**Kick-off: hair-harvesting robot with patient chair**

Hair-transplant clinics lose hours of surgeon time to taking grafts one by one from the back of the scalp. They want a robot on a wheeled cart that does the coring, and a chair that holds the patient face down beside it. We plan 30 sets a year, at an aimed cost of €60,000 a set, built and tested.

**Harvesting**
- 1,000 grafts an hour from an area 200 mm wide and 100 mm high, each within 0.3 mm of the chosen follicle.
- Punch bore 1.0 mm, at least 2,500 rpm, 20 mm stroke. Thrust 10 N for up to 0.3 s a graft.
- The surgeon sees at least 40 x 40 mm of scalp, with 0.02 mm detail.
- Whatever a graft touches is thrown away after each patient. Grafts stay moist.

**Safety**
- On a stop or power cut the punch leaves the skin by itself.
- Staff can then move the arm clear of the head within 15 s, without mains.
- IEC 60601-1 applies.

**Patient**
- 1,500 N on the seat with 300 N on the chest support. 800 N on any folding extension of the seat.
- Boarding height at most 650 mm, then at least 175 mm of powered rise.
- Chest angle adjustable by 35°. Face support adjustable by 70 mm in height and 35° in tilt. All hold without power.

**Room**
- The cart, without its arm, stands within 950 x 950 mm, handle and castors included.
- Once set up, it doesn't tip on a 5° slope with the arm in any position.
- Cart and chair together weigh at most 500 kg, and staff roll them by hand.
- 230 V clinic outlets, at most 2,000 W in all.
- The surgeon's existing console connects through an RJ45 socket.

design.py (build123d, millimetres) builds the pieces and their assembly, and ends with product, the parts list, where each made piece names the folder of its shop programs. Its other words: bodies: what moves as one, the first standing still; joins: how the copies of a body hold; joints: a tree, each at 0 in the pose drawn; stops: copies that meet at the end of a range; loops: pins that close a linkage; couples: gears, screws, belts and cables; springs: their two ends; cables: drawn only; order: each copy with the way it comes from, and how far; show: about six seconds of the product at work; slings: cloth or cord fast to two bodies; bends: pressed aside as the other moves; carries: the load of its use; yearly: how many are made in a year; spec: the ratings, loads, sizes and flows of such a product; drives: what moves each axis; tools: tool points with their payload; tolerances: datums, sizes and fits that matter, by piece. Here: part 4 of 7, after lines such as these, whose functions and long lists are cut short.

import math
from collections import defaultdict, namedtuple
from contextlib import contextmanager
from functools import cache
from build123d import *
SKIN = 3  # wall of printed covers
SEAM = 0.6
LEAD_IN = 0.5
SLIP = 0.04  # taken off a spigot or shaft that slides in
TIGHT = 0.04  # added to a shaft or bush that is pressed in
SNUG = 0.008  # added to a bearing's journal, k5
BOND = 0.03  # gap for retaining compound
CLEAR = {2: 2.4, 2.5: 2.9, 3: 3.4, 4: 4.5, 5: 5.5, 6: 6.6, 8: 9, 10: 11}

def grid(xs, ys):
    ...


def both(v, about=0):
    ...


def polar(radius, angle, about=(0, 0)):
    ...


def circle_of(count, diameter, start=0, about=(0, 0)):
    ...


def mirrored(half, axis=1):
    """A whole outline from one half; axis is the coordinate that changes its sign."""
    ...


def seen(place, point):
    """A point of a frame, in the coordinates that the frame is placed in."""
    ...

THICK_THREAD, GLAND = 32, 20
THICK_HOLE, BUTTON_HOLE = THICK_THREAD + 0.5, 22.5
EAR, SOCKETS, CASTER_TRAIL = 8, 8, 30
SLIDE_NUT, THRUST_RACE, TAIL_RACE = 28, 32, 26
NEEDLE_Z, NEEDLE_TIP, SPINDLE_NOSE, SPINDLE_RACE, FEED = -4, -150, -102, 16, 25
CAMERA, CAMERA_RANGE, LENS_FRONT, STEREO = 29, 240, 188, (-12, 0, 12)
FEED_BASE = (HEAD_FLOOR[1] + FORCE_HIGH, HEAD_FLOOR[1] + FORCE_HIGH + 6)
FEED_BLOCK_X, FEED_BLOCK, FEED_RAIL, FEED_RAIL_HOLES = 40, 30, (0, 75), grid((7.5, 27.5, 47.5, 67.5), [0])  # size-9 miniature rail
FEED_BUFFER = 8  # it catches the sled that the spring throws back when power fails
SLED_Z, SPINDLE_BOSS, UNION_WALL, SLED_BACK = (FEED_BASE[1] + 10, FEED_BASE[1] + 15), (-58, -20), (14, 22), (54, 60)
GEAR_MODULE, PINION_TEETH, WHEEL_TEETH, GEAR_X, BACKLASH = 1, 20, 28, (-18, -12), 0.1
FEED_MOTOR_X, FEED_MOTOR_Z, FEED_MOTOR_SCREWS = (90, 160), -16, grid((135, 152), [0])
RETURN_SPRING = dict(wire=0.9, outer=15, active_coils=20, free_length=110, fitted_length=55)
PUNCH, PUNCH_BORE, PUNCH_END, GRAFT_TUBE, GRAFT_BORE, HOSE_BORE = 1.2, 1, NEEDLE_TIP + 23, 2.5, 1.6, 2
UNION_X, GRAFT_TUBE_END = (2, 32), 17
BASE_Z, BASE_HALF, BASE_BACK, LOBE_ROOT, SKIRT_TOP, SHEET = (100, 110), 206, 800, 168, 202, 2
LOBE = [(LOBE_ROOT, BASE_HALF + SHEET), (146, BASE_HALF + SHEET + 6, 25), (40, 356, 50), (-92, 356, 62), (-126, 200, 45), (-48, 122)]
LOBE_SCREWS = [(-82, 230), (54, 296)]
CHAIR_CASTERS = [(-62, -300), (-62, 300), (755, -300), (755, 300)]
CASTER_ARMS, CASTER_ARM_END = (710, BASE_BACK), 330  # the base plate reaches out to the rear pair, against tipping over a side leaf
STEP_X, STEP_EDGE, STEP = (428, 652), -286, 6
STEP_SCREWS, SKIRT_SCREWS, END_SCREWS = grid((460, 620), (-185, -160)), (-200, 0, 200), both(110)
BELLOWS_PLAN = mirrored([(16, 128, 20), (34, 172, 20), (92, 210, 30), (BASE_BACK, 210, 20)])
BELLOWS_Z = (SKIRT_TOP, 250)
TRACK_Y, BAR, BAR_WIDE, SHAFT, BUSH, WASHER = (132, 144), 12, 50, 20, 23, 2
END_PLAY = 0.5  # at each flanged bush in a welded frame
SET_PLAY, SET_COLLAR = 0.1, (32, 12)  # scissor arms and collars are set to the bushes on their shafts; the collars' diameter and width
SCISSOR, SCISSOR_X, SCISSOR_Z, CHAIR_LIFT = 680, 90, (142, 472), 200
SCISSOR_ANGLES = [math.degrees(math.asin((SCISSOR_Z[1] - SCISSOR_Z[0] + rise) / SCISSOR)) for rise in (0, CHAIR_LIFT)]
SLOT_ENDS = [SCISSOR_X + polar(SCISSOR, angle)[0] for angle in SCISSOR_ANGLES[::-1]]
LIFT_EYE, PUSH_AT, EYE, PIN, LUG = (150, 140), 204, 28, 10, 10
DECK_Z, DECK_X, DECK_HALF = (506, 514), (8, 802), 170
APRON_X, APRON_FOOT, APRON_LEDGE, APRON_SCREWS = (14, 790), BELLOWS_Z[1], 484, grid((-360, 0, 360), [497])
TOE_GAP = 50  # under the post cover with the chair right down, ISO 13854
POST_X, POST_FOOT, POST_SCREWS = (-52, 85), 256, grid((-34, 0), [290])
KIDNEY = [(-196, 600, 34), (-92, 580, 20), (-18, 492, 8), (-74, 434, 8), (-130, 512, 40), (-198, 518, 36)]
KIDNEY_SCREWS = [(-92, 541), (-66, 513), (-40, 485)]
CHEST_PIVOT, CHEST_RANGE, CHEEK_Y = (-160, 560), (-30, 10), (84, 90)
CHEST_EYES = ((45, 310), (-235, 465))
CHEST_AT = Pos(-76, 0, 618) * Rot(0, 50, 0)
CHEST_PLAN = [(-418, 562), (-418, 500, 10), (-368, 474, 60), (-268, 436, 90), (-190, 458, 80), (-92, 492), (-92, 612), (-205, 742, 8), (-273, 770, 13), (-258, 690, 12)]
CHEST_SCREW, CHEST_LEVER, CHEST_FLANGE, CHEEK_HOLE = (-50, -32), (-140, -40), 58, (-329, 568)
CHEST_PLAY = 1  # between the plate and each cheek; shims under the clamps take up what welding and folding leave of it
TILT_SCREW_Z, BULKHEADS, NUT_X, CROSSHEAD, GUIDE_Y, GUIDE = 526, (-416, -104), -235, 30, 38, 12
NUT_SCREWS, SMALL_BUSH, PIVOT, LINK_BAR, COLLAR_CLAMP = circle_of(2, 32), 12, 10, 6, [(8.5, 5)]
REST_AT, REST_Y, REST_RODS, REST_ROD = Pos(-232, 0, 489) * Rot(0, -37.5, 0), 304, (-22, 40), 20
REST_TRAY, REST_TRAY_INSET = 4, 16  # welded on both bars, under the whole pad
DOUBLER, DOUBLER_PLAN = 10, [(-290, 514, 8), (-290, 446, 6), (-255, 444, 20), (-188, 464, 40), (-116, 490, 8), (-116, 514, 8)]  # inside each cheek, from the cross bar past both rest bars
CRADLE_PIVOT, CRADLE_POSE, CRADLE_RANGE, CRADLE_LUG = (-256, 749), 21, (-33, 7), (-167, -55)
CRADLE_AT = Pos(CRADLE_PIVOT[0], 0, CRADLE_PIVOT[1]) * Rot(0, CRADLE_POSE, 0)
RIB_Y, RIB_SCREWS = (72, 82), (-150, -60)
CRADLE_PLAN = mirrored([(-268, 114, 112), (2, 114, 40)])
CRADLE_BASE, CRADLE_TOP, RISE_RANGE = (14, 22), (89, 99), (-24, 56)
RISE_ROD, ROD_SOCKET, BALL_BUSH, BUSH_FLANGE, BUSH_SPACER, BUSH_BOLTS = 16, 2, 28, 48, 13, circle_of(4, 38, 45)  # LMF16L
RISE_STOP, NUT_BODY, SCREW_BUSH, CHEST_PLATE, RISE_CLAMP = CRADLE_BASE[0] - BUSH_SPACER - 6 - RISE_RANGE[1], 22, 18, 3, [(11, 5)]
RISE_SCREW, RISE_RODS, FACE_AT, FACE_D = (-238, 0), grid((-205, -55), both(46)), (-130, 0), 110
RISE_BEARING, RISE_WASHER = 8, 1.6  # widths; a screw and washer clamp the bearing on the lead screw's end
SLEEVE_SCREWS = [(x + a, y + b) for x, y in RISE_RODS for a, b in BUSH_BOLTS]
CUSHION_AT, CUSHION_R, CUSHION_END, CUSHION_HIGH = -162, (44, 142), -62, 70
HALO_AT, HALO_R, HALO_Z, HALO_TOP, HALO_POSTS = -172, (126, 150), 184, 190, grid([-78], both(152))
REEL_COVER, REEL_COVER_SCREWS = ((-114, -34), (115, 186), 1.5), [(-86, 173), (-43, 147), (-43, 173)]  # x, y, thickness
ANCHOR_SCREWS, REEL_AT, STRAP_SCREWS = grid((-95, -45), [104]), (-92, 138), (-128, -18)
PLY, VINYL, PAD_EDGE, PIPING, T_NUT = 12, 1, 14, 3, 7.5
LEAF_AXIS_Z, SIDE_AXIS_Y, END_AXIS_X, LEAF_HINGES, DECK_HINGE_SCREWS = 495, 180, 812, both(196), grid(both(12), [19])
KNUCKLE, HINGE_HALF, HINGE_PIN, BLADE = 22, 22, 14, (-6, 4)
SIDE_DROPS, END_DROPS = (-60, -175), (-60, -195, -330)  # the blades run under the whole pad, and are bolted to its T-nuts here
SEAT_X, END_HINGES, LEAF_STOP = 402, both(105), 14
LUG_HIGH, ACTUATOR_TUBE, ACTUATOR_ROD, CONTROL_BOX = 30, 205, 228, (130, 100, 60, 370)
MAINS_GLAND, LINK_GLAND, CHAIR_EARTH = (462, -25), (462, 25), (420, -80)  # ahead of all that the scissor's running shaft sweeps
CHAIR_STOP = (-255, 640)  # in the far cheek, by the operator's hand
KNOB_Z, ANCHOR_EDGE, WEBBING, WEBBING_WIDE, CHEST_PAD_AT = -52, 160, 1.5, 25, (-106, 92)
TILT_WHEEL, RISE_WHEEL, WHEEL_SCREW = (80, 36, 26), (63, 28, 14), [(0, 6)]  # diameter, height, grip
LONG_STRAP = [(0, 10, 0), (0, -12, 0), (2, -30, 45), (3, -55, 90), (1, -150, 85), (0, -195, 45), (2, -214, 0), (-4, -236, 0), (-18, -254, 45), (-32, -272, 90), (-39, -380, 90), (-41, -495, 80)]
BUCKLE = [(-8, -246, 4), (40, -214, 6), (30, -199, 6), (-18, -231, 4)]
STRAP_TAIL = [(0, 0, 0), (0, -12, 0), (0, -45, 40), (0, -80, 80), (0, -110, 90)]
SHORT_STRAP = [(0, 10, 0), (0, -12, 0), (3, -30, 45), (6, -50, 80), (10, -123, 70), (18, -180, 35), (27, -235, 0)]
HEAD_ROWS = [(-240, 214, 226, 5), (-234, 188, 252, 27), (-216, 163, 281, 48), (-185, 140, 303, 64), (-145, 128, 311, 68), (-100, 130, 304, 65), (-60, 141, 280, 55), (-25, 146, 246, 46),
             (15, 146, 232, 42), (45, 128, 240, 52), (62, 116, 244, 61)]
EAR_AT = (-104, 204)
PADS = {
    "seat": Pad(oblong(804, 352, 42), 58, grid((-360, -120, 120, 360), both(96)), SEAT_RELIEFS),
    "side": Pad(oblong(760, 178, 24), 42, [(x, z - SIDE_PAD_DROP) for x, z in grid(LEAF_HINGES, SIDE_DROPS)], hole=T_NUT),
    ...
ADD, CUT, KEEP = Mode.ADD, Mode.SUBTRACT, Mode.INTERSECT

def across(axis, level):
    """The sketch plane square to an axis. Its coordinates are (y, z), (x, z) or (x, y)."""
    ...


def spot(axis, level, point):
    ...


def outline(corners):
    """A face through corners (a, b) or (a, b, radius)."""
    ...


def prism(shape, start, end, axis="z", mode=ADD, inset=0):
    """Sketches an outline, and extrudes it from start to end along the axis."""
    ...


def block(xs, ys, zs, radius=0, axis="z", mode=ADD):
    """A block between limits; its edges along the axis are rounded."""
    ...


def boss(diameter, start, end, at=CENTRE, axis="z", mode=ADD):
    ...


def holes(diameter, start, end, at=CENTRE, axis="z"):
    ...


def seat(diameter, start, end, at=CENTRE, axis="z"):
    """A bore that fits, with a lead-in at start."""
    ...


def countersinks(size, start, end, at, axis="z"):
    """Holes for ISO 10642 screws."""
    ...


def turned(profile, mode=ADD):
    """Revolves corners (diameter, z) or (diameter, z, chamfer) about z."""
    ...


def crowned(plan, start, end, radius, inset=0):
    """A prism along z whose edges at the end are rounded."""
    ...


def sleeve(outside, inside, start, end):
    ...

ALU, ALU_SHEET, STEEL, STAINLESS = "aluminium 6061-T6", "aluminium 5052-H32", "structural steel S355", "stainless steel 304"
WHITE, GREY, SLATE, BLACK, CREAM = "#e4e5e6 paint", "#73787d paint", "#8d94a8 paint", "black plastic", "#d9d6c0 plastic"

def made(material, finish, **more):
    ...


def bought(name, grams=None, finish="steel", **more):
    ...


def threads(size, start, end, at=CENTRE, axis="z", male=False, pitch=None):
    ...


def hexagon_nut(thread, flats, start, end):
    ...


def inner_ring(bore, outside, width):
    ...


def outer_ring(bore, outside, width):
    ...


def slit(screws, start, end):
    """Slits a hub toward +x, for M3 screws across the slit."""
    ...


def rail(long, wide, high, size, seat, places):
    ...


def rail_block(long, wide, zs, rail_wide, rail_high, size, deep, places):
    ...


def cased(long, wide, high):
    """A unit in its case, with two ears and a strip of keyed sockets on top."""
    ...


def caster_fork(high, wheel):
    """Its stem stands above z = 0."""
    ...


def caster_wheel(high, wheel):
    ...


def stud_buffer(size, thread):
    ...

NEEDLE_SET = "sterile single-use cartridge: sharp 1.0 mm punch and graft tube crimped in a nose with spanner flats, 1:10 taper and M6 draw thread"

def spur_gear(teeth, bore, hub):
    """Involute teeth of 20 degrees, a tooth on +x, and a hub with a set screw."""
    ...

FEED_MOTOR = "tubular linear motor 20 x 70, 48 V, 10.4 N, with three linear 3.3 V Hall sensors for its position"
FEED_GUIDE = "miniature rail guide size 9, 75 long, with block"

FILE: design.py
@bought(FEED_MOTOR, 150, "black paint", threads=threads(3, FEED_BASE[1], FEED_BASE[1] + 8, FEED_MOTOR_SCREWS))
def make_feed_motor():
    with BuildPart() as part:
        block(FEED_MOTOR_X, both(10), (FEED_BASE[1], FEED_MOTOR_Z + 10))
        holes(12.1, *FEED_MOTOR_X, [(0, FEED_MOTOR_Z)], "x")
        holes(3, FEED_BASE[1], FEED_BASE[1] + 8, FEED_MOTOR_SCREWS)
    return part.part


@bought(FEED_MOTOR, 110, threads=threads(4, SLED_BACK[1], SLED_BACK[1] + 8, [(0, FEED_MOTOR_Z)], "x"))
def make_feed_rod():
    collar, axis = FEED_MOTOR_X[1] + RETURN_SPRING["fitted_length"], [(0, FEED_MOTOR_Z)]
    with BuildPart() as part:
        boss(12, SLED_BACK[1], collar, axis, "x")
        boss(18, collar, collar + 3, axis, "x")
        holes(4, SLED_BACK[1], SLED_BACK[1] + 8, axis, "x")
    return part.part


@made(ALU, "aluminium")
def make_bearing_spacer():
    return sleeve(SPINDLE_RACE - SLIP, 13, SPINDLE_BOSS[0] + 5, SPINDLE_BOSS[1] - 5)


@made(ALU, "aluminium")
def make_inner_spacer():
    """It is faced together with the outer one, so that no load stays on the balls when the rings are pressed home."""
    return sleeve(10.4, 8.1, SPINDLE_BOSS[0] + 5, SPINDLE_BOSS[1] - 5)


@made("brass C360", "brass")
def make_spin_pinion():
    return spur_gear(PINION_TEETH, 3, 12)


@made("acetal (POM)", "white plastic")
def make_spin_gear():
    return spur_gear(WHEEL_TEETH, 8, 20)


@made("stainless steel 304", "stainless steel")
def make_return_spring():
    return sleeve(RETURN_SPRING["outer"], RETURN_SPRING["outer"] - 2 * RETURN_SPRING["wire"], 0, RETURN_SPRING["fitted_length"])


@bought(NEEDLE_SET, 0.06, "stainless steel")
def make_punch():
    with BuildPart() as part:
        turned([(PUNCH_BORE, NEEDLE_TIP), (PUNCH, NEEDLE_TIP + 0.5), (PUNCH, PUNCH_END), (PUNCH_BORE, PUNCH_END)])  # bevelled outside
    return part.part


@bought(NEEDLE_SET, 3.3, "stainless steel")
def make_graft_tube():
    """It lines the spindle from end to end, and turns in the union's seal."""
    return sleeve(GRAFT_TUBE, GRAFT_BORE, PUNCH_END, GRAFT_TUBE_END)


@bought("clamp-on LED ring light, red, green, blue and infrared, 24 V 3 W", 35, "white plastic")
def make_ring_lamp():
    return sleeve(54, 32, LENS_FRONT, LENS_FRONT + 12)


@bought("BEARING 688")
def make_spindle_bearing_inner():
    return inner_ring(8, SPINDLE_RACE, 5)


@bought("BEARING 688")
def make_spindle_bearing_outer():
    return outer_ring(8, SPINDLE_RACE, 5)


@bought(FEED_GUIDE, 28)
def make_feed_rail():
    return rail(FEED_RAIL, 9, 6.5, 3, 3, FEED_RAIL_HOLES)


@bought(FEED_GUIDE, 16, threads=threads(3, 10, 6, grid(both(5), both(7.5))))
def make_feed_block():
    return rail_block(FEED_BLOCK, 20, (2, 10), 9, 6.5, 3, 4, grid(both(5), both(7.5)))


@bought("buffer 8 x 8, polyurethane, M3 stud", 1.2, BLACK, threads=threads(3, 0, -6, male=True))
def make_feed_buffer():
    return stud_buffer(FEED_BUFFER, 3)


# ---------------------------------------------------------------- chair: base and scissors
def flipped(points):
    return [(p[0], -p[1], *p[2:]) for p in points]


SKIRT_X = (LOBE_ROOT + BASE_BACK) / 2


@made(STEEL, WHITE)
def make_chair_base():
    with BuildPart() as lobes:
        prism(mirrored([(LOBE_ROOT + 10, BASE_HALF), (LOBE_ROOT - 14, BASE_HALF), (138, BASE_HALF + 14), *LOBE[2:]]), *BASE_Z, inset=SKIN + 1)
    with BuildPart() as part:
        block((LOBE_ROOT + 1, BASE_BACK), both(BASE_HALF), BASE_Z)
        block(CASTER_ARMS, both(CASTER_ARM_END), BASE_Z, 25)
        add(lobes.part)
        for window in ((200, 285), (490, 650)):  # the plate behind them ties the castor arms together
            block(window, both(100), BASE_Z, 30, mode=CUT)
        holes(12, *BASE_Z, CHAIR_CASTERS)
        holes(4, *BASE_Z, LOBE_SCREWS + flipped(LOBE_SCREWS))
        holes(8, *BASE_Z, STEP_SCREWS)
        holes(5, *BASE_Z, grid([CONTROL_BOX[3]], both(CONTROL_BOX[1] / 2 + EAR)) + [CHAIR_EARTH])
        holes(GLAND, *BASE_Z, [MAINS_GLAND, LINK_GLAND])  # M20 x 1.5
        for side in (-1, 1):
            holes(4, side * BASE_HALF, side * (BASE_HALF - 12), grid([SKIRT_X + x for x in SKIRT_SCREWS], [sum(BASE_Z) / 2]), "y")
        holes(4, BASE_BACK - 12, BASE_BACK, grid(END_SCREWS, [sum(BASE_Z) / 2]), "x")
    return part.part


def track(pivot_z):
    holes(BUSH, *both(BAR / 2), [(SCISSOR_X, pivot_z)], "y")
    block((SLOT_ENDS[0] - 16, SLOT_ENDS[1] + 16), both(BAR / 2), both(BUSH / 2 + 0.15, pivot_z), BUSH / 2 + 0.15, "y", CUT)


@made(STEEL, WHITE)
def make_base_track():
    top = SCISSOR_Z[0] + 30
    with BuildPart() as part:
        prism([(60, BASE_Z[1]), (725, BASE_Z[1]), (725, top, 20), (470, top, 20), (440, 135, 20), (150, 135, 20), (120, top, 20), (60, top, 20)], *both(BAR / 2), "y")
        track(SCISSOR_Z[0])
    return part.part


@made(STEEL, WHITE)
def make_seat_side():
    top, low = DECK_Z[0], SCISSOR_Z[1] - 32
    with BuildPart() as part:
        prism([(APRON_X[1], top), (0, top), (-84, 564, 10), (-114, 540, 10), (POST_X[0], 450, 30), (POST_X[0], POST_FOOT, 8), (POST_X[1], POST_FOOT, 8), (POST_X[1], 400, 20), (140, low, 20), (APRON_X[1], low, 8)], *both(BAR / 2), "y")
        track(SCISSOR_Z[1])
        holes(CLEAR[8], *both(BAR / 2), KIDNEY_SCREWS, "y")
        holes(4, *both(BAR / 2), [(SEAT_X + x, z) for x, z in APRON_SCREWS] + POST_SCREWS, "y")
        holes(4, APRON_X[1] - 12, APRON_X[1], [(0, SCISSOR_Z[1])], "x")
    return part.part


def scissor_bar(long, bores, locked, thick=BAR):
    block((-BAR_WIDE / 2, long + BAR_WIDE / 2), both(thick / 2), both(BAR_WIDE / 2), BAR_WIDE / 2 - 5, "y")
    for x, diameter in bores.items():
        holes(diameter, *both(thick / 2), [(x, 0)], "y")
    for x in locked:
        if x == SCISSOR / 2:
            holes(6, 0, BAR_WIDE / 2, [(x, 0)])
        else:
            holes(6, x, x + (BAR_WIDE if x else -BAR_WIDE), axis="x")


@made(STEEL, GREY)
def make_outer_scissor_arm():
    with BuildPart() as part:
        scissor_bar(SCISSOR, {0: SHAFT, SCISSOR / 2: BUSH, SCISSOR: SHAFT}, (0, SCISSOR))
    return part.part


@made(STEEL, GREY)
def make_inner_scissor_arm():
    with BuildPart() as part:
        scissor_bar(SCISSOR, {0: SHAFT, SCISSOR / 2: SHAFT, SCISSOR: SHAFT}, (0, SCISSOR / 2, SCISSOR))
    return part.part


@made(STEEL, GREY)
def make_push_arm():
    with BuildPart() as part:
        scissor_bar(SCISSOR / 2, {0: SHAFT, PUSH_AT: PIN, SCISSOR / 2: SHAFT}, [SCISSOR / 2], LUG)
    return part.part


def plain_shaft(diameter, start, end):
    with BuildPart() as part:
        turned([(0, start), (diameter, start, 1), (diameter, end, 1), (0, end)])
    return part.part


def flanged_bush(bore, outside, long):
    """Its flange lies below z = 0."""
    with BuildPart() as part:
        turned([(bore, END_PLAY - WASHER), (outside + 7, END_PLAY - WASHER), (outside + 7, 0), (outside + TIGHT, 0), (outside + TIGHT, long, 0.4), (bore, long)])
    return part.part


@made(STEEL, WHITE)
def make_clevis_lug():
    """The eye at its origin, its foot toward -z."""
    with BuildPart() as part:
        prism(mirrored([(22, -LUG_HIGH), (15, 15, 14)], 0), *both(LUG / 2), "y")
        holes(PIN, *both(LUG / 2), axis="y")
    return part.part


@made("alloy steel 42CrMo4", "steel")
def make_clevis_pin():
    half = EYE / 2 + 1 + LUG
    with BuildPart() as part:
        turned([(0, -half - 3), (15, -half - 3, LEAD_IN), (15, -half), (PIN - 0.05, -half), (PIN - 0.05, half + 0.2), (8, half + 0.2), (8, half + 1.25), (PIN - 0.05, half + 1.25), (PIN - 0.05, half + 4, LEAD_IN), (0, half + 4)])
    return part.part


@bought("DIN6799 8")
def make_retaining_clip():
    with BuildPart() as part:
        add(sleeve(16, 8, 0, 1))
        block((0, 9), both(3.3), (0, 1), mode=CUT)
    return part.part


def actuator_case(lengths):
    """From its rear eye along z; lengths: between the eyes, drawn in and run out."""
    with BuildPart() as part:
        block(both(14), both(EYE / 2), (-14, 40), 13, "y")
        block((-24, 78), both(27), (24, 84), 22)
        boss(50, 84, 170, [(52, 0)])
        boss(40, 84, ACTUATOR_TUBE)
        holes(EYE + 0.1, lengths[0] - ACTUATOR_ROD, ACTUATOR_TUBE)
        holes(33.1, lengths[0] - ACTUATOR_ROD, lengths[1] - ACTUATOR_ROD + 20)
        holes(PIN + 0.1, *both(EYE / 2), axis="y")
    return part.part


def actuator_rod():
    """Its eye at the origin."""
    with BuildPart() as part:
        boss(EYE, -ACTUATOR_ROD, 13)
        boss(33, -ACTUATOR_ROD, 20 - ACTUATOR_ROD)
        holes(PIN + 0.1, *both(EYE), axis="y")
    return part.part


def push_eye(angle):
    along, up = polar(PUSH_AT, angle)
    return (SCISSOR_X + along, SCISSOR_Z[0] + polar(SCISSOR, angle)[1] - up)


def chest_eye(turn):
    pivot = Pos(CHEST_PIVOT[0], 0, CHEST_PIVOT[1])
    return seen(pivot * Rot(0, turn, 0) * pivot.inverse(), spot("y", 0, CHEST_EYES[1]))[::2]


LIFT_LENGTHS = [math.dist(LIFT_EYE, push_eye(angle)) for angle in SCISSOR_ANGLES]
CHEST_LENGTHS = [math.dist(CHEST_EYES[0], chest_eye(turn)) for turn in CHEST_RANGE]
LIFT_ACTUATOR, CHEST_ACTUATOR = (f"linear actuator 24 V, {force} N, self-locking worm and lead screw, with limit switches" for force in (6000, 3000))


def skirt(half, screws):
    top, low = SKIRT_TOP, BASE_Z[0]
    with BuildPart() as part:
        prism([(0, low), (-SHEET, low), (-SHEET, top, 2 * SHEET), (24, top), (24, top - SHEET), (0, top - SHEET, SHEET)], *both(half), "x")
        holes(CLEAR[4], -SHEET, 0, grid(screws, [sum(BASE_Z) / 2]), "y")
    return part.part


def lobe_cover(side):
    hand = (lambda points: points) if side > 0 else flipped
    plan = hand([*LOBE, (LOBE[-1][0], SEAM), (44, SEAM), (44, 150), (90, 184), (LOBE_ROOT, 184)])
    with BuildPart() as part:
        add(crowned(plan, BASE_Z[0] - 4, SKIRT_TOP, 2.5))
        prism(plan, 0, SKIRT_TOP - SKIN, mode=CUT, inset=SKIN)
        block((LOBE[-1][0] + SKIN, LOBE_ROOT), (0, side * 203), (0, BASE_Z[1] + 1), mode=CUT)
        boss(15, BASE_Z[1], SKIRT_TOP - 1, hand(LOBE_SCREWS))
        holes(9, BASE_Z[1] + 4, SKIRT_TOP, hand(LOBE_SCREWS))
        holes(CLEAR[4], BASE_Z[1], SKIRT_TOP, hand(LOBE_SCREWS))
    return part.part


@made(STAINLESS, "stainless steel")
def make_step():
    with BuildPart() as part:
        block(STEP_X, (STEP_EDGE, -145), (BASE_Z[0] - STEP, BASE_Z[0]), 10)
        holes(CLEAR[8], BASE_Z[0] - STEP, BASE_Z[0], STEP_SCREWS)
    return part.part


def bellows(plan, low, high, folds, deep):
    pitch = (high - low) / (folds - 0.4)
    with BuildPart() as part:
        prism(plan, low, high, inset=deep)
        for k in range(folds):
            prism(plan, low + k * pitch, low + (k + 0.6) * pitch)
        prism(plan, low, high, mode=CUT, inset=deep + 1)
    return part.part


@bought("folding bellows of coated fabric, 780 x 420, 48 to 280 high", 450, "black rubber", material="fabric")
def make_lift_bellows():
    cuff = (APRON_FOOT - 1, APRON_FOOT)
    with BuildPart() as part:
        block((100, BASE_BACK - 7), both(BASE_HALF - 3), cuff, 14)
        block((100, APRON_X[1] - 2), both(DECK_HALF - 2), cuff, mode=CUT)
        add(bellows(BELLOWS_PLAN, *BELLOWS_Z, 11, 12))
    return part.part


# ---------------------------------------------------------------- chair: seat
def side_leaves():
    """The frames of the folding leaves: x along the hinge, the pad toward -y."""
    return {"near leaf": Pos(SEAT_X, -SIDE_AXIS_Y, LEAF_AXIS_Z), "far leaf": Pos(SEAT_X, SIDE_AXIS_Y, LEAF_AXIS_Z) * Rot(0, 0, 180), "end leaf": Pos(END_AXIS_X, 0, LEAF_AXIS_Z) * Rot(0, 0, 90)}


def leaf_hinges(name):
    return END_HINGES if name == "end leaf" else LEAF_HINGES


@made(STEEL, GREY)
def make_seat_deck():
    with BuildPart() as part:
        block(DECK_X, both(DECK_HALF), DECK_Z, 25)
        for x in (-240, 0, 240):
            block(both(95, SEAT_X + x), both(85), DECK_Z, 30, mode=CUT)
        holes(CLEAR[4], *DECK_Z, [(SEAT_X + x, y) for x, y in PADS["seat"].screws])
        for name, frame in side_leaves().items():
            for x in leaf_hinges(name):
                prism([(*seen(frame, (x + a, b, 0))[:2], r) for a, b, r in mirrored([(HINGE_HALF, 20, 0), (HINGE_HALF, -LEAF_STOP, 4)], 0)], *DECK_Z)
            holes(8, *DECK_Z, [seen(frame, (x + a, b, 0))[:2] for x in leaf_hinges(name) for a, b in DECK_HINGE_SCREWS])
    return part.part


def cross_bar(half):
    with BuildPart() as part:
        block(both(26), both(half), (-LUG_HIGH - BAR, -LUG_HIGH))
    return part.part


@made(ALU_SHEET, WHITE)
def make_side_apron():
    inside, outside, ledge = -TRACK_Y[1], -DECK_HALF - SHEET, APRON_LEDGE
    with BuildPart() as part:
        prism([(inside, DECK_Z[0] - 3), (inside - SHEET, DECK_Z[0] - 3), (inside - SHEET, ledge, SHEET), (outside, ledge, 2 * SHEET), (outside, APRON_FOOT), (outside + SHEET, APRON_FOOT),
               (outside + SHEET, ledge - SHEET, SHEET), (inside, ledge - SHEET, 2 * SHEET)], *both((APRON_X[1] - APRON_X[0]) / 2), "x")
        holes(CLEAR[4], inside - SHEET, inside, APRON_SCREWS, "y")
    return part.part


@made(ALU_SHEET, WHITE)
def make_end_apron():
    with BuildPart() as part:
        block((APRON_X[1], APRON_X[1] + SHEET), both(DECK_HALF + SHEET), (APRON_FOOT, APRON_LEDGE), 3, "x")
        for y in END_HINGES:  # for the key of the hinges' screws
            block((APRON_X[1], APRON_X[1] + SHEET), both(HINGE_HALF, y), both(45, APRON_LEDGE), 5, "x", CUT)
        holes(CLEAR[4], APRON_X[1], APRON_X[1] + SHEET, grid(both(sum(TRACK_Y) / 2), [SCISSOR_Z[1]]), "x")
    return part.part

@made("PA12", WHITE)
def make_post_cover():
    side = [(12, SKIRT_TOP + TOE_GAP), (-62, SKIRT_TOP + TOE_GAP), (-66, 330, 20), (-92, 385, 10), (-60, 425), (12, 425)]
    with BuildPart() as part:
        prism(side, *both(TRACK_Y[1] + 20), "y")
        prism(mirrored([(TRACK_Y[1] + 20, 200), (TRACK_Y[1] + 20, 345, 15), (TRACK_Y[1] + SKIN, 385, 15), (TRACK_Y[1] + SKIN, 430)], 0), -100, 20, "x", KEEP)
        prism([(20, 200), (-57, 200), (-63, 331, 23), (-88.5, 385, 7), (-52.5, 430), (20, 430)], *both(TRACK_Y[1]), "y", CUT)
        prism(mirrored([(TRACK_Y[1] + 17, 200), (TRACK_Y[1] + 17, 344), (TRACK_Y[1] - 1, 386)], 0), -56, 9, "x", CUT)
        for hand in (-1, 1):
            boss(14, hand * TRACK_Y[1], hand * (TRACK_Y[1] + 19), POST_SCREWS, "y")
            countersinks(4, hand * (TRACK_Y[1] + 20), hand * TRACK_Y[1], POST_SCREWS, "y")
        block((-100, 0), both(40), (290, 450), 12, "x", CUT)
    return part.part


# 1500 N on the middle of the end leaf is 143 N m a hinge, and 200 MPa in its blade.
LEAF_HINGE, END_HINGE = (f"locking couch hinge 250 N m, hardened stainless 1.4542, {long} mm arm, latches at 0 and 90 degrees" for long in (190, 345))


def hinge_fork():
    top = KNUCKLE / 2
    with BuildPart() as part:
        block(both(HINGE_HALF), (0, 33), (-1, top))
        boss(KNUCKLE, *both(HINGE_HALF), axis="x")
        block(both(HINGE_HALF / 2 + 0.1), both(top + 0.5), both(top + 1), mode=CUT)
        boss(HINGE_PIN, *both(HINGE_HALF), axis="x")
        holes(CLEAR[8], -1, top, DECK_HINGE_SCREWS)
    return part.part


def hinge_blade(drops):
    neck = both(HINGE_HALF / 2)
    with BuildPart() as part:
        prism(mirrored([(20, 1 - LEAF_STOP), (20, drops[0]), (11, drops[-1] - 15, 6)], 0), *BLADE, "y")
        block(neck, (-KNUCKLE / 2, BLADE[1]), (-LEAF_STOP, -4))
        boss(KNUCKLE - 1, *neck, axis="x")
        holes(HINGE_PIN + 0.1, *neck, axis="x")
        countersinks(6, *BLADE[::-1], grid([0], drops), "y")
    return part.part


@bought(LEAF_HINGE, 190, "stainless steel")
def make_hinge_fork():
    return hinge_fork()


@bought(END_HINGE, 190, "stainless steel")
def make_end_hinge_fork():
    return hinge_fork()


@bought(LEAF_HINGE, 490, "stainless steel")
def make_hinge_blade():
    return hinge_blade(SIDE_DROPS)


@bought(END_HINGE, 860, "stainless steel")
def make_end_hinge_blade():
    return hinge_blade(END_DROPS)


@bought("pronged T-nut M6 x 9", 5, "zinc steel", threads=threads(6, -9, 1.5))
def make_tee_nut():
    with BuildPart() as part:
        turned([(6, -9), (T_NUT + TIGHT, -9, 0.3), (T_NUT + TIGHT, 0), (19, 0), (19, 1.5), (6, 1.5)])  # without its prongs
    return part.part


@made(STAINLESS, "stainless steel")
def make_side_tray():
    sides = (BLADE[0] - SHEET, BLADE[0])
    with BuildPart() as part:
        block(both(350), sides, (-195, -20), 8, "y")
        for xs in ((-325, -222), both(170), (222, 325)):
            block(xs, sides, (-170, -50), 15, "y", CUT)
        holes(CLEAR[6], *sides, grid(LEAF_HINGES, SIDE_DROPS), "y")
    return part.part


@made(STAINLESS, "stainless steel")
def make_end_tray():
    half, back = 216, BLADE[0]
    with BuildPart() as part:
        prism([(half, 24), (half, back - SHEET, 2 * SHEET), (-half, back - SHEET, 2 * SHEET), (-half, 24), (SHEET - half, 24), (SHEET - half, back, SHEET), (half - SHEET, back, SHEET), (half - SHEET, 24)], -348, -28)
        block(both(75), both(10), (-310, -70), 25, "y", CUT)
        holes(CLEAR[6], *both(10), grid(END_HINGES, END_DROPS), "y")
    return part.part


def hinge_plate(side):
    inner, outer = side * TRACK_Y[1], side * (TRACK_Y[1] + BAR + 3)
    with BuildPart() as part:
        prism(KIDNEY, inner, outer, "y")
        seat(BUSH, inner, inner + side * BAR, [CHEST_PIVOT], "y")
        holes(8, inner, outer, KIDNEY_SCREWS, "y")
    return part.part


# ---------------------------------------------------------------- chair: chest support and cradle
def on_chest(point):
    return seen(CHEST_AT, spot("y", 0, point))[::2]


def chest_cheek():
    prism(CHEST_PLAN, *CHEEK_Y, "y")
    holes(SMALL_BUSH, *CHEEK_Y, [CRADLE_PIVOT], "y")
    holes(6, *CHEEK_Y, [on_chest(CHEST_SCREW), on_chest(CHEST_LEVER), CHEEK_HOLE], "y")


@made(STEEL, WHITE)
def make_chest_cheek():
    with BuildPart() as part:
        chest_cheek()
    return part.part


@made(STEEL, WHITE)
def make_far_chest_cheek():
    with BuildPart() as part:
        chest_cheek()
        holes(BUTTON_HOLE, *CHEEK_Y, [CHAIR_STOP], "y")
    return part.part


@made(STEEL, WHITE)
def make_trunnion():
    long = TRACK_Y[1] - WASHER - CHEEK_Y[1]
    with BuildPart() as part:
        turned([(0, 0), (50, 0, 1), (50, long, 1), (SHAFT - 0.1, long), (SHAFT - 0.1, long + BAR + 1, 1), (0, long + BAR + 1)])
    return part.part


def bulkhead(bore):
    with BuildPart() as part:
        block((0, LUG), both(CHEEK_Y[0]), both(28, TILT_SCREW_Z + 4))
        holes(bore, 0, LUG, [(0, TILT_SCREW_Z)], "x")
        holes(CLEAR[6], 0, LUG, grid(both(GUIDE_Y), [TILT_SCREW_Z]), "x")
    return part.part


@made("stainless steel 303", "stainless steel")
def make_guide_rod():
    start, end = BULKHEADS[0] + LUG, BULKHEADS[1]
    with BuildPart() as part:
        add(plain_shaft(GUIDE, start, end))
        holes(6, start, start + 14)
        holes(6, end - 14, end)
    return part.part


@made(ALU, "black anodised aluminium")
def make_crosshead():
    half = RIB_Y[0] - 2 * WASHER - LINK_BAR
    with BuildPart() as part:
        block(both(CROSSHEAD / 2), both(half), both(19))
        holes(NUT_BODY, *both(CROSSHEAD / 2), axis="x")
        holes(GUIDE + 0.1, *both(CROSSHEAD / 2), grid(both(GUIDE_Y), [0]), "x")
        holes(4, -CROSSHEAD / 2, -1, NUT_SCREWS, "x")
        for side in (-1, 1):
            holes(8, side * half, side * (half - 14), axis="y")
    return part.part


def cradle_lug(turn=0):
    return seen(CRADLE_AT * Rot(0, turn, 0), spot("y", 0, CRADLE_LUG))[::2]


TILT_LINK = math.dist(cradle_lug(), (NUT_X, TILT_SCREW_Z))
NUT_TRAVEL = sorted(x + math.sqrt(TILT_LINK**2 - (z - TILT_SCREW_Z) ** 2) - NUT_X for x, z in map(cradle_lug, CRADLE_RANGE))
TILT_LEAD_SCREW, RISE_LEAD_SCREW = (f"lead screw Tr16 x 2, {long} long, machined ends, with bronze flange nut" for long in (370, 190))


@made(STAINLESS, "stainless steel")
def make_tilt_link():
    with BuildPart() as part:
        block((-17, TILT_LINK + 17), both(LINK_BAR / 2), both(17), 17, "y")
        holes(SMALL_BUSH, *both(LINK_BAR / 2), [(0, 0), (TILT_LINK, 0)], "y")
    return part.part


@bought("shoulder screw ISO 7379, 10 x 8, M8", 16, "stainless steel", threads=threads(8, 0, -9, male=True))
def make_shoulder_screw():
    top = WASHER + LINK_BAR + 0.2
    with BuildPart() as part:
        turned([(0, -9), (8, -9), (8, 0), (PIVOT, 0), (PIVOT, top), (16, top), (16, top + 7, LEAD_IN), (0, top + 7)])
        prism(circle_of(6, 5.8), top + 3, top + 7, mode=CUT)
    return part.part


@bought(TILT_LEAD_SCREW, 480)
def make_tilt_screw():
    end, front, back = BULKHEADS[0] - TILT_WHEEL[1], BULKHEADS[0] + LUG, BULKHEADS[1] - WASHER
    with BuildPart() as part:
        turned([(0, end), (12, end), (12, front), (16, front), (16, back), (PIVOT, back), (PIVOT, back + 10, LEAD_IN), (0, back + 10)])
    return part.part


RISE_TIP = CRADLE_TOP[0] + RISE_BEARING - 0.5
RISE_TAPPED = (RISE_TIP, RISE_TIP - 16)


@bought(RISE_LEAD_SCREW, 240, threads=threads(6, *RISE_TAPPED))
def make_rise_screw():
    end, top = KNOB_Z - RISE_WHEEL[1] + 6, CRADLE_TOP[0]
    with BuildPart() as part:
        turned([(0, end), (12, end), (12, KNOB_Z), (16, KNOB_Z), (16, top - 1), (14, top), (10 + SNUG, top), (10 + SNUG, RISE_TIP, LEAD_IN), (0, RISE_TIP)])
        holes(6, *RISE_TAPPED)
    return part.part


@bought("ISO7089 M6")
def make_rise_washer():
    return sleeve(12, 6.4, 0, RISE_WASHER)


@bought("clamping shaft collar 12 x 24 x 10", 22, threads=threads(3, -0.6, -7, COLLAR_CLAMP, "y"))
def make_stop_collar():
    with BuildPart() as part:
        add(sleeve(24, GUIDE, 0, 10))
        slit(COLLAR_CLAMP, 0, 10)
    return part.part


def flange_nut():
    with BuildPart() as part:
        turned([(16.1, -6), (42, -6), (42, 0), (NUT_BODY - SLIP, 0), (NUT_BODY - SLIP, 24), (16.1, 24)])
        holes(CLEAR[4], -6, 0, NUT_SCREWS)
    return part.part


def handwheel(diameter, high, grip):
    """Its hub begins at z = 0."""
    with BuildPart() as part:
        turned([(12, 0), (34, 0), (34, high - 16), (diameter - 16, high - 14), (diameter, high - 14, 3), (diameter, high, 3), (diameter - 14, high), (diameter - 20, high - 4), (0, high - 4), (0, high - 6), (12, high - 6)])
        boss(16, high - 4, high + grip, [(diameter / 2 - 15, 0)])
        fillet(part.edges().sort_by(Axis.Z)[-1], 4)
        holes(5, 0, 17, WHEEL_SCREW, "y")
    return part.part


WHEEL_THREAD = threads(5, 17, 6, WHEEL_SCREW, "y")


@bought("clamping lever M6 x 9, 80 long", 45, BLACK, threads=threads(6, 0, -9, male=True))
def make_clamping_lever():
    with BuildPart() as part:
        boss(6, -9, 0)
        boss(16, 0, 30)
        prism(mirrored([(-11, 11, 10), (80, 8, 7)]), 24, 34)
    return part.part


@bought("shim washer DIN 988, 6 x 12, chosen from 0.2 to 2 thick", 0.7)
def make_shim_washer():
    return sleeve(12, 6.1, 0, CHEST_PLAY)


@made(STAINLESS, "stainless steel")
def make_chest_plate():
    inside, outside = CHEEK_Y[1] + CHEST_PLAY, CHEEK_Y[1] + CHEST_PLAY + CHEST_PLATE
    with BuildPart() as part:
        prism(mirrored([(outside, 0, 4 + CHEST_PLATE), (outside, -CHEST_FLANGE), (inside, -CHEST_FLANGE), (inside, -CHEST_PLATE, 4)], 0), -175, -15, "x")
        for x, z in (CHEST_SCREW, CHEST_LEVER):
            block((x - 15, x + 3.3), both(outside), both(3.3, z), 3.3, "y", CUT)
        holes(CLEAR[4], -CHEST_PLATE, 0, chest_pad_screws())
    return part.part


def chest_pad_screws():
    return [(CHEST_PAD_AT[0] + x, side * (CHEST_PAD_AT[1] + y)) for side in (-1, 1) for x, y in PADS["chest"].screws]


@made(STEEL, WHITE)
def make_rest_bar():
    with BuildPart() as part:
        block(both(REST_ROD / 2), (CHEEK_Y[1], REST_Y + 70), (-REST_TRAY - REST_ROD, -REST_TRAY))
    return part.part


@made(STEEL, WHITE)
def make_rest_tray():
    with BuildPart() as part:
        prism(PADS["rest"].plan, -REST_TRAY, 0, inset=REST_TRAY_INSET)
        holes(CLEAR[6], -REST_TRAY, 0, PADS["rest"].screws)
    return part.part


@made(STEEL, WHITE)
def make_cheek_doubler():
    x, z = CHEST_EYES[1]
    with BuildPart() as part:
        prism(DOUBLER_PLAN, *both(DOUBLER / 2), "y")
        block(both(8.5, x), both(DOUBLER), (z - 40, z + 8.5), 8, "y", CUT)  # room to draw the actuator's pin
    return part.part


@made(ALU, "aluminium")
def make_cradle_rib():
    x, z = CRADLE_LUG
    with BuildPart() as part:
        prism([(14, CRADLE_BASE[0]), (14, -14, 12), (x + 40, -14, 14), (x + 16, z - 16, 14), (x - 16, z - 16, 14), (x - 16, CRADLE_BASE[0])], *RIB_Y, "y")
        holes(8, *RIB_Y, [(0, 0), CRADLE_LUG], "y")
        holes(5, CRADLE_BASE[0] - 12, CRADLE_BASE[0], grid(RIB_SCREWS, [sum(RIB_Y) / 2]))
    return part.part


def rise_nut_screws():
    return [(RISE_SCREW[0] + b, a) for a, b in NUT_SCREWS]


@made(ALU, "aluminium")
def make_cradle_base():
    with BuildPart() as part:
        prism(CRADLE_PLAN, *CRADLE_BASE)
        holes(FACE_D - 10, *CRADLE_BASE, [FACE_AT])
        holes(NUT_BODY, *CRADLE_BASE, [RISE_SCREW])
        holes(BALL_BUSH, *CRADLE_BASE, RISE_RODS)
        holes(4, *CRADLE_BASE, SLEEVE_SCREWS + rise_nut_screws())
        holes(5, *CRADLE_BASE, ANCHOR_SCREWS + flipped(ANCHOR_SCREWS))
        holes(CLEAR[5], *CRADLE_BASE, grid(RIB_SCREWS, both(sum(RIB_Y) / 2)))
    return part.part


@made(ALU, "aluminium")
def make_cradle_top():
    low, top = CRADLE_TOP
    with BuildPart() as part:
        x, y = HALO_POSTS[1]
        prism(mirrored([CRADLE_PLAN[0], (x - 13, CRADLE_PLAN[0][1], 9), (x - 13, y + 12, 8), (x + 13, y + 12, 8), (x + 13, CRADLE_PLAN[0][1], 9), CRADLE_PLAN[1]]), low, top)
        holes(FACE_D, low, top, [FACE_AT])
        seat(TAIL_RACE + BOND, low, low + RISE_BEARING, [RISE_SCREW])
        holes(20, low, top, [RISE_SCREW])
        holes(CLEAR[4], low, top, PADS["face"].screws + PADS["chin"].screws)
        holes(CLEAR[6], low, top, HALO_POSTS)
        holes(RISE_ROD + 0.2, low, low + ROD_SOCKET, RISE_RODS)  # while the screws are tightened, the base with its bushings is slid up the rods as a jig
        countersinks(8, top, low, RISE_RODS)
    return part.part


@made("hardened shaft steel", "steel")
def make_rise_rod():
    end, top = RISE_STOP - 11, CRADLE_TOP[0] + ROD_SOCKET
    with BuildPart() as part:
        turned([(0, end), (RISE_ROD, end, 1), (RISE_ROD, top, 0.3), (0, top)])
        holes(8, top - 22, top)
    return part.part


@bought("flanged linear ball bushing LMF16L", 190)
def make_ball_bushing():
    with BuildPart() as part:
        turned([(RISE_ROD + SLIP, -6), (BUSH_FLANGE, -6), (BUSH_FLANGE, 0), (BALL_BUSH - SLIP, 0), (BALL_BUSH - SLIP, 64), (RISE_ROD + SLIP, 64)])
        holes(CLEAR[4], -6, 0, BUSH_BOLTS)
    return part.part


@made(ALU, "aluminium")
def make_bushing_spacer():
    bore = BALL_BUSH + 0.2
    with BuildPart() as part:
        turned([(bore, 0, LEAD_IN), (BUSH_FLANGE, 0), (BUSH_FLANGE, BUSH_SPACER), (bore, BUSH_SPACER, LEAD_IN)])
        holes(CLEAR[4], 0, BUSH_SPACER, BUSH_BOLTS)
    return part.part


@bought("clamping shaft collar 16 x 30 x 10", 36, threads=threads(3, -0.6, -7, RISE_CLAMP, "y"))
def make_rise_collar():
    with BuildPart() as part:
        add(sleeve(30, RISE_ROD, 0, 10))
        slit(RISE_CLAMP, 0, 10)
    return part.part


@made("stainless steel 303", "stainless steel")
def make_halo_post():
    with BuildPart() as part:
        add(plain_shaft(GUIDE, CRADLE_TOP[1], HALO_Z))
        holes(6, CRADLE_TOP[1], CRADLE_TOP[1] + 14)
        holes(6, HALO_Z - 16, HALO_Z)
    return part.part


@made(STAINLESS, "stainless steel")
def make_halo():
    (inner, outer), (x, y) = HALO_R, HALO_POSTS[1]
    with BuildPart() as part:
        prism(mirrored([(HALO_AT - outer, outer, outer), (x - 30, outer), (x - 22, y + 10, 4), (x + 12, y + 10, 6), (x + 12, inner, 6), (HALO_AT - inner, inner, inner)]), HALO_Z, HALO_TOP)
        holes(CLEAR[6], HALO_Z, HALO_TOP, HALO_POSTS)
        holes(7, HALO_Z, HALO_TOP, [polar(outer - 2, 180 + side * (angle + step), (HALO_AT, 0)) for side in (-1, 1) for angle in (14, 46, 78) for step in (0, 6)])  # notches for the tensioner's cords
    return part.part


@bought("strap ratchet reel, M6 stud", 70, BLACK, threads=threads(6, 0, -8, male=True))
def make_strap_reel():
    with BuildPart() as part:
        turned([(0, -8), (6, -8), (6, 0), (42, 0, 2), (42, 12), (34, 14), (34, 30), (42, 32), (42, 44, 4), (0, 44)])
    return part.part


@made(STAINLESS, "stainless steel")
def make_strap_anchor():
    with BuildPart() as part:
        block((STRAP_SCREWS[0] - 12, STRAP_SCREWS[1] + 12), (96, ANCHOR_EDGE), both(4), 6)
        block(*REEL_COVER[:2], both(4), 10)
        holes(4, *both(4), REEL_COVER_SCREWS)
        holes(CLEAR[5], *both(4), ANCHOR_SCREWS)
        holes(6, *both(4), [REEL_AT])
        holes(4, ANCHOR_EDGE - 14, ANCHOR_EDGE, grid(STRAP_SCREWS, [0]), "y")
    return part.part


@made(STAINLESS, "stainless steel")
def make_reel_cover():
    xs, ys, thick = REEL_COVER
    with BuildPart() as part:
        block(xs, ys, both(thick / 2), 10)
        holes(CLEAR[4], *both(thick / 2), REEL_COVER_SCREWS)
        holes(CLEAR[6], *both(thick / 2), [REEL_AT])
    return part.part


def hanging(path):
    """A length of webbing as it hangs and twists, on the near side of y = 0."""
    sections = []
    with BuildPart() as part:
        for x, z, twist in path:
            with BuildSketch(Plane.XY.offset(z)) as sketch:
                with Locations((x, -(polar(WEBBING_WIDE, twist)[1] + polar(WEBBING, twist)[0]) / 2)):
                    Rectangle(WEBBING_WIDE, WEBBING, rotation=twist)
            sections.append(sketch.sketch)
        loft(sections, ruled=True)
    return part.part


@bought("hook-and-loop strap 25 x 400", 14, "black fabric", material="fabric")
def make_head_strap():
    outer, edge, top = HALO_R[0] + 9, HALO_AT - HALO_R[1] - 1, HALO_TOP + WEBBING
    inner = outer - WEBBING_WIDE
    with BuildPart() as part:
        prism([(HALO_AT - outer, 0), (HALO_AT - outer, -outer, outer), (-110, -outer), (-110, -inner), (HALO_AT - inner, -inner, inner), (HALO_AT - inner, 0)], HALO_TOP, top)
        block((edge - WEBBING, HALO_AT - inner), (0, WEBBING_WIDE), (HALO_TOP, top))
        add(Pos(edge, WEBBING_WIDE / 2, HALO_TOP) * Rot(0, 0, -90) * hanging(STRAP_TAIL))
    return part.part


# ---------------------------------------------------------------- upholstery: board, foam and a vinyl cover, the board's back at z = 0
def pad_board(pad):
    with BuildPart() as part:
        prism(pad.plan, 0, PLY, inset=VINYL)
        holes(pad.hole, 0, PLY, pad.screws)
        if pad.reliefs:
            holes(pad.relief, 0, PLY, pad.reliefs)
    return part.part


def pad_foam(pad):
    return crowned(pad.plan, PLY, pad.high - VINYL, PAD_EDGE - VINYL, VINYL)


def pad_cover(pad):
    with BuildPart() as part:
        add(crowned(pad.plan, 0, pad.high, PAD_EDGE))
        add(crowned(pad.plan, 0, pad.high - VINYL, PAD_EDGE - VINYL, VINYL), mode=CUT)
    return part.part


def pad_piping(pad):
    """The welt in the seam between the cover's top and its border."""
    inward = PAD_EDGE - polar(PAD_EDGE + PIPING / 2 - 0.2, 45)[0]
    with BuildPart() as part:
        with BuildSketch(Plane.XY.offset(pad.high - inward), mode=Mode.PRIVATE) as plan:
            add(outline(pad.plan))
            offset(amount=-inward, kind=Kind.INTERSECTION)
        seam = plan.sketch.face().outer_wire()
        with BuildSketch(Plane(seam @ 0, z_dir=seam % 0)):
            Circle(PIPING / 2)
        sweep(path=seam)
    return part.part


@bought("training head, silicone skin on foam", 900, "#dfa468 plastic", material="silicone", prop=True)
def make_mannequin_head():
    with BuildPart() as part:
        for x, low, high, half in HEAD_ROWS:
            with BuildSketch(Plane.YZ.offset(x)):
                with Locations((0, (low + high) / 2)):
                    Ellipse((high - low) / 2, half, rotation=-90)
        loft()
        for side in (-1, 1):
            with BuildSketch(across("y", side * 55)) as ear:
                with Locations(EAR_AT):
                    Ellipse(28, 18)
            extrude(ear.sketch, 25, dir=(0, side, 0))
            holes(18, side * 75, side * 82, [EAR_AT], "y")
        block((-60, 24), both(90), (0, CRADLE_TOP[1] + PADS["chin"].high), mode=CUT)
        add(crowned(PADS["face"].plan, CRADLE_TOP[1], CRADLE_TOP[1] + CUSHION_HIGH, PAD_EDGE), mode=CUT)
    return part.part


@made("plywood", "birch")
def make_seat_board():
    return pad_board(PADS["seat"])


@made("plywood", "birch")
def make_side_board():
    return pad_board(PADS["side"])


@made("plywood", "birch")
def make_end_board():
    return pad_board(PADS["end"])


@made("plywood", "birch")
def make_chest_board():
    return pad_board(PADS["chest"])


@made("plywood", "birch")
def make_rest_board():
    return pad_board(PADS["rest"])


@made("plywood", "birch")
def make_face_board():
    return pad_board(PADS["face"])


@made("plywood", "birch")
def make_chin_board():
    return pad_board(PADS["chin"])


@made("foam", "foam")
def make_seat_foam():
    return pad_foam(PADS["seat"])


@made("foam", "foam")
def make_side_foam():
    return pad_foam(PADS["side"])


@made("foam", "foam")
def make_end_foam():
    return pad_foam(PADS["end"])


@made("foam", "foam")
def make_chest_foam():
    return pad_foam(PADS["chest"])


@made("foam", "foam")
def make_rest_foam():
    return pad_foam(PADS["rest"])


@made("foam", "foam")
def make_face_foam():
    return pad_foam(PADS["face"])


@made("foam", "foam")
def make_chin_foam():
    return pad_foam(PADS["chin"])


@made("leather", CREAM)
def make_seat_vinyl():
    return pad_cover(PADS["seat"])


@made("leather", CREAM)
def make_side_vinyl():
    return pad_cover(PADS["side"])


@made("leather", CREAM)
def make_end_vinyl():
    return pad_cover(PADS["end"])


@made("leather", CREAM)
def make_chest_vinyl():
    return pad_cover(PADS["chest"])


@made("leather", CREAM)
def make_rest_vinyl():
    return pad_cover(PADS["rest"])


@made("leather", CREAM)
def make_face_vinyl():
    return pad_cover(PADS["face"])


@made("leather", CREAM)
def make_chin_vinyl():
    return pad_cover(PADS["chin"])


@bought("vinyl piping 3 mm, by the metre", 18, CREAM, material="leather")
def make_seat_piping():
    return pad_piping(PADS["seat"])


@bought("vinyl piping 3 mm, by the metre", 15, CREAM, material="leather")
def make_side_piping():
    return pad_piping(PADS["side"])


@bought("vinyl piping 3 mm, by the metre", 12, CREAM, material="leather")
def make_end_piping():
    return pad_piping(PADS["end"])


@bought("vinyl piping 3 mm, by the metre", 6, CREAM, material="leather")
def make_chest_piping():
    return pad_piping(PADS["chest"])


@bought("vinyl piping 3 mm, by the metre", 7, CREAM, material="leather")
def make_rest_piping():
    return pad_piping(PADS["rest"])


@bought("vinyl piping 3 mm, by the metre", 9, CREAM, material="leather")
def make_face_piping():
    return pad_piping(PADS["face"])


@bought("vinyl piping 3 mm, by the metre", 4, CREAM, material="leather")
def make_chin_piping():
    return pad_piping(PADS["chin"])


@made("alloy steel 42CrMo4", "steel")
def make_scissor_shaft():
    return plain_shaft(SHAFT, *both(TRACK_Y[1]))


@made(ALU_SHEET, WHITE)
def make_side_skirt():
    """Notched for the castor arm, and at both ends, so that it fits either side."""
    with BuildPart() as part:
        add(skirt((BASE_BACK - LOBE_ROOT) / 2 - 1, SKIRT_SCREWS))
        for side in (-1, 1):
            block((side * (CASTER_ARMS[0] - 1 - SKIRT_X), side * (BASE_BACK - SKIRT_X)), both(SHEET + 1), (BASE_Z[0] - 1, BASE_Z[1] + 1), mode=CUT)
    return part.part


@made(ALU_SHEET, WHITE)
def make_end_skirt():
    return skirt(BASE_HALF - 25, END_SCREWS)


@made("PA12", WHITE)
def make_near_lobe_cover():
    return lobe_cover(-1)


@made("PA12", WHITE)
def make_far_lobe_cover():
    return lobe_cover(1)


@made(ALU, WHITE)
def make_near_hinge_plate():
    return hinge_plate(-1)


@made(ALU, WHITE)
def make_far_hinge_plate():
    return hinge_plate(1)


@made(STEEL, WHITE)
def make_seat_cross_bar():
    return cross_bar(TRACK_Y[0])


@made(STEEL, WHITE)
def make_chest_cross_bar():
    return cross_bar(CHEEK_Y[0] - DOUBLER)


@made(STEEL, WHITE)
def make_front_bulkhead():
    return bulkhead(SCREW_BUSH)


@made(STEEL, WHITE)
def make_rear_bulkhead():
    return bulkhead(SMALL_BUSH)


@bought("webbing strap 25 x 550 with eyelet and snap buckle, polyester", 25, "black fabric", material="fabric")
def make_long_strap():
    with BuildPart() as part:
        add(hanging(LONG_STRAP))
        holes(CLEAR[4], -WEBBING, 0, axis="y")
        prism(BUCKLE, -6, -1, "y")
        prism(BUCKLE, -6, -2, "y", CUT, inset=3)
    return part.part


@bought("webbing strap 25 x 250 with eyelet, polyester", 8, "black fabric", material="fabric")
def make_short_strap():
    with BuildPart() as part:
        add(hanging(SHORT_STRAP))
        holes(CLEAR[4], -WEBBING, 0, axis="y")
    return part.part


@bought("flanged plain bush 20 x 23 x 12, bronze", 14, "bronze")
def make_shaft_bush():
    return flanged_bush(SHAFT + 0.06, BUSH, BAR)


@bought("flanged plain bush 20 x 23 x 12, flange 30 x 1, bronze", 13, "bronze")
def make_slot_bush():
    """It turns on its shaft; the flange lies inside the track, so that it can't walk off."""
    with BuildPart() as part:
        turned([(SHAFT + 0.06, -1), (BUSH + 7, -1), (BUSH + 7, 0), (BUSH, 0), (BUSH, BAR, 0.4), (SHAFT + 0.06, BAR)])
    return part.part


@bought("set collar 20 x 32 x 12, M6", 45, threads=threads(6, SET_COLLAR[0] / 2, SHAFT / 2, [(0, SET_COLLAR[1] / 2)], "x"))
def make_set_collar():
    outside, wide = SET_COLLAR
    with BuildPart() as part:
        add(sleeve(outside, SHAFT + SLIP, 0, wide))
        holes(6, 0, outside / 2, [(0, wide / 2)], "x")
    return part.part


@bought("flanged plain bush 10 x 12 x 6, bronze", 4, "bronze")
def make_pivot_bush():
    return flanged_bush(PIVOT + 0.06, SMALL_BUSH, LINK_BAR)


@bought("flanged plain bush 12 x 18 x 10, bronze", 16, "bronze")
def make_screw_bush():
    return flanged_bush(12.06, SCREW_BUSH, LUG)


@bought(LIFT_ACTUATOR, 1700, BLACK)
def make_lift_actuator():
    return actuator_case(LIFT_LENGTHS)


@bought(CHEST_ACTUATOR, 1700, BLACK)
def make_chest_actuator():
    return actuator_case(CHEST_LENGTHS)


@bought(LIFT_ACTUATOR, 450, "aluminium")
def make_lift_push_tube():
    return actuator_rod()


@bought(CHEST_ACTUATOR, 450, "aluminium")
def make_chest_push_tube():
    return actuator_rod()


@bought(TILT_LEAD_SCREW, 90, "bronze")
def make_tilt_nut():
    return flange_nut()


@bought(RISE_LEAD_SCREW, 90, "bronze")
def make_rise_nut():
    return flange_nut()


@bought("handwheel 80 with revolving grip, nylon", 110, BLACK, threads=WHEEL_THREAD)
def make_tilt_wheel():
    return handwheel(*TILT_WHEEL)


@bought("handwheel 63 with finger grip, nylon", 60, BLACK, threads=WHEEL_THREAD)
def make_rise_wheel():
    return handwheel(*RISE_WHEEL)


@bought("locking swivel castor 75 mm, M12 stem", 400, "grey plastic", threads=threads(12, 0, 10, male=True))
def make_chair_castor():
    return caster_fork(BASE_Z[0], 75)


@bought("locking swivel castor 75 mm, M12 stem", 150, "grey plastic")
def make_chair_wheel():
    return caster_wheel(BASE_Z[0], 75)


@bought("actuator control box 230 V to 24 V 8 A, earthed, with switch, fuse, two-channel enable relay, lowering battery and hold-to-run radio handset", 2000, "grey plastic")
def make_control_box():
    return cased(*CONTROL_BOX[:3])


@bought("cable gland M20 x 1.5 with strain relief, polyamide", 12, BLACK, threads=threads(GLAND, 0, -10, male=True, pitch=1.5))
def make_cable_gland():
    with BuildPart() as part:
        turned([(8.2, -10, 2), (GLAND, -10), (GLAND, 10), (24, 10), (24, 24, 4), (8.2, 24)])
        add(hexagon_nut(GLAND - 2, 24, 0, 5))
    return part.part


@bought("folding bellows of coated fabric, 270 x 228", 160, "black rubber", material="fabric")
def make_cradle_bellows():
    return bellows(CRADLE_PLAN, CRADLE_BASE[1], CRADLE_TOP[0], 9, 7)


# ---------------------------------------------------------------- putting it together
PLACES, BODIES = defaultdict(list), defaultdict(list)
JOINS, JOINTS, STOPS, LOOPS, COUPLES, DRIVES, SPRINGS, SLINGS, CABLES, ORDER = ([] for _ in range(10))
BENCHES = [ORDER]
HERE, ENDS = Location(), {}
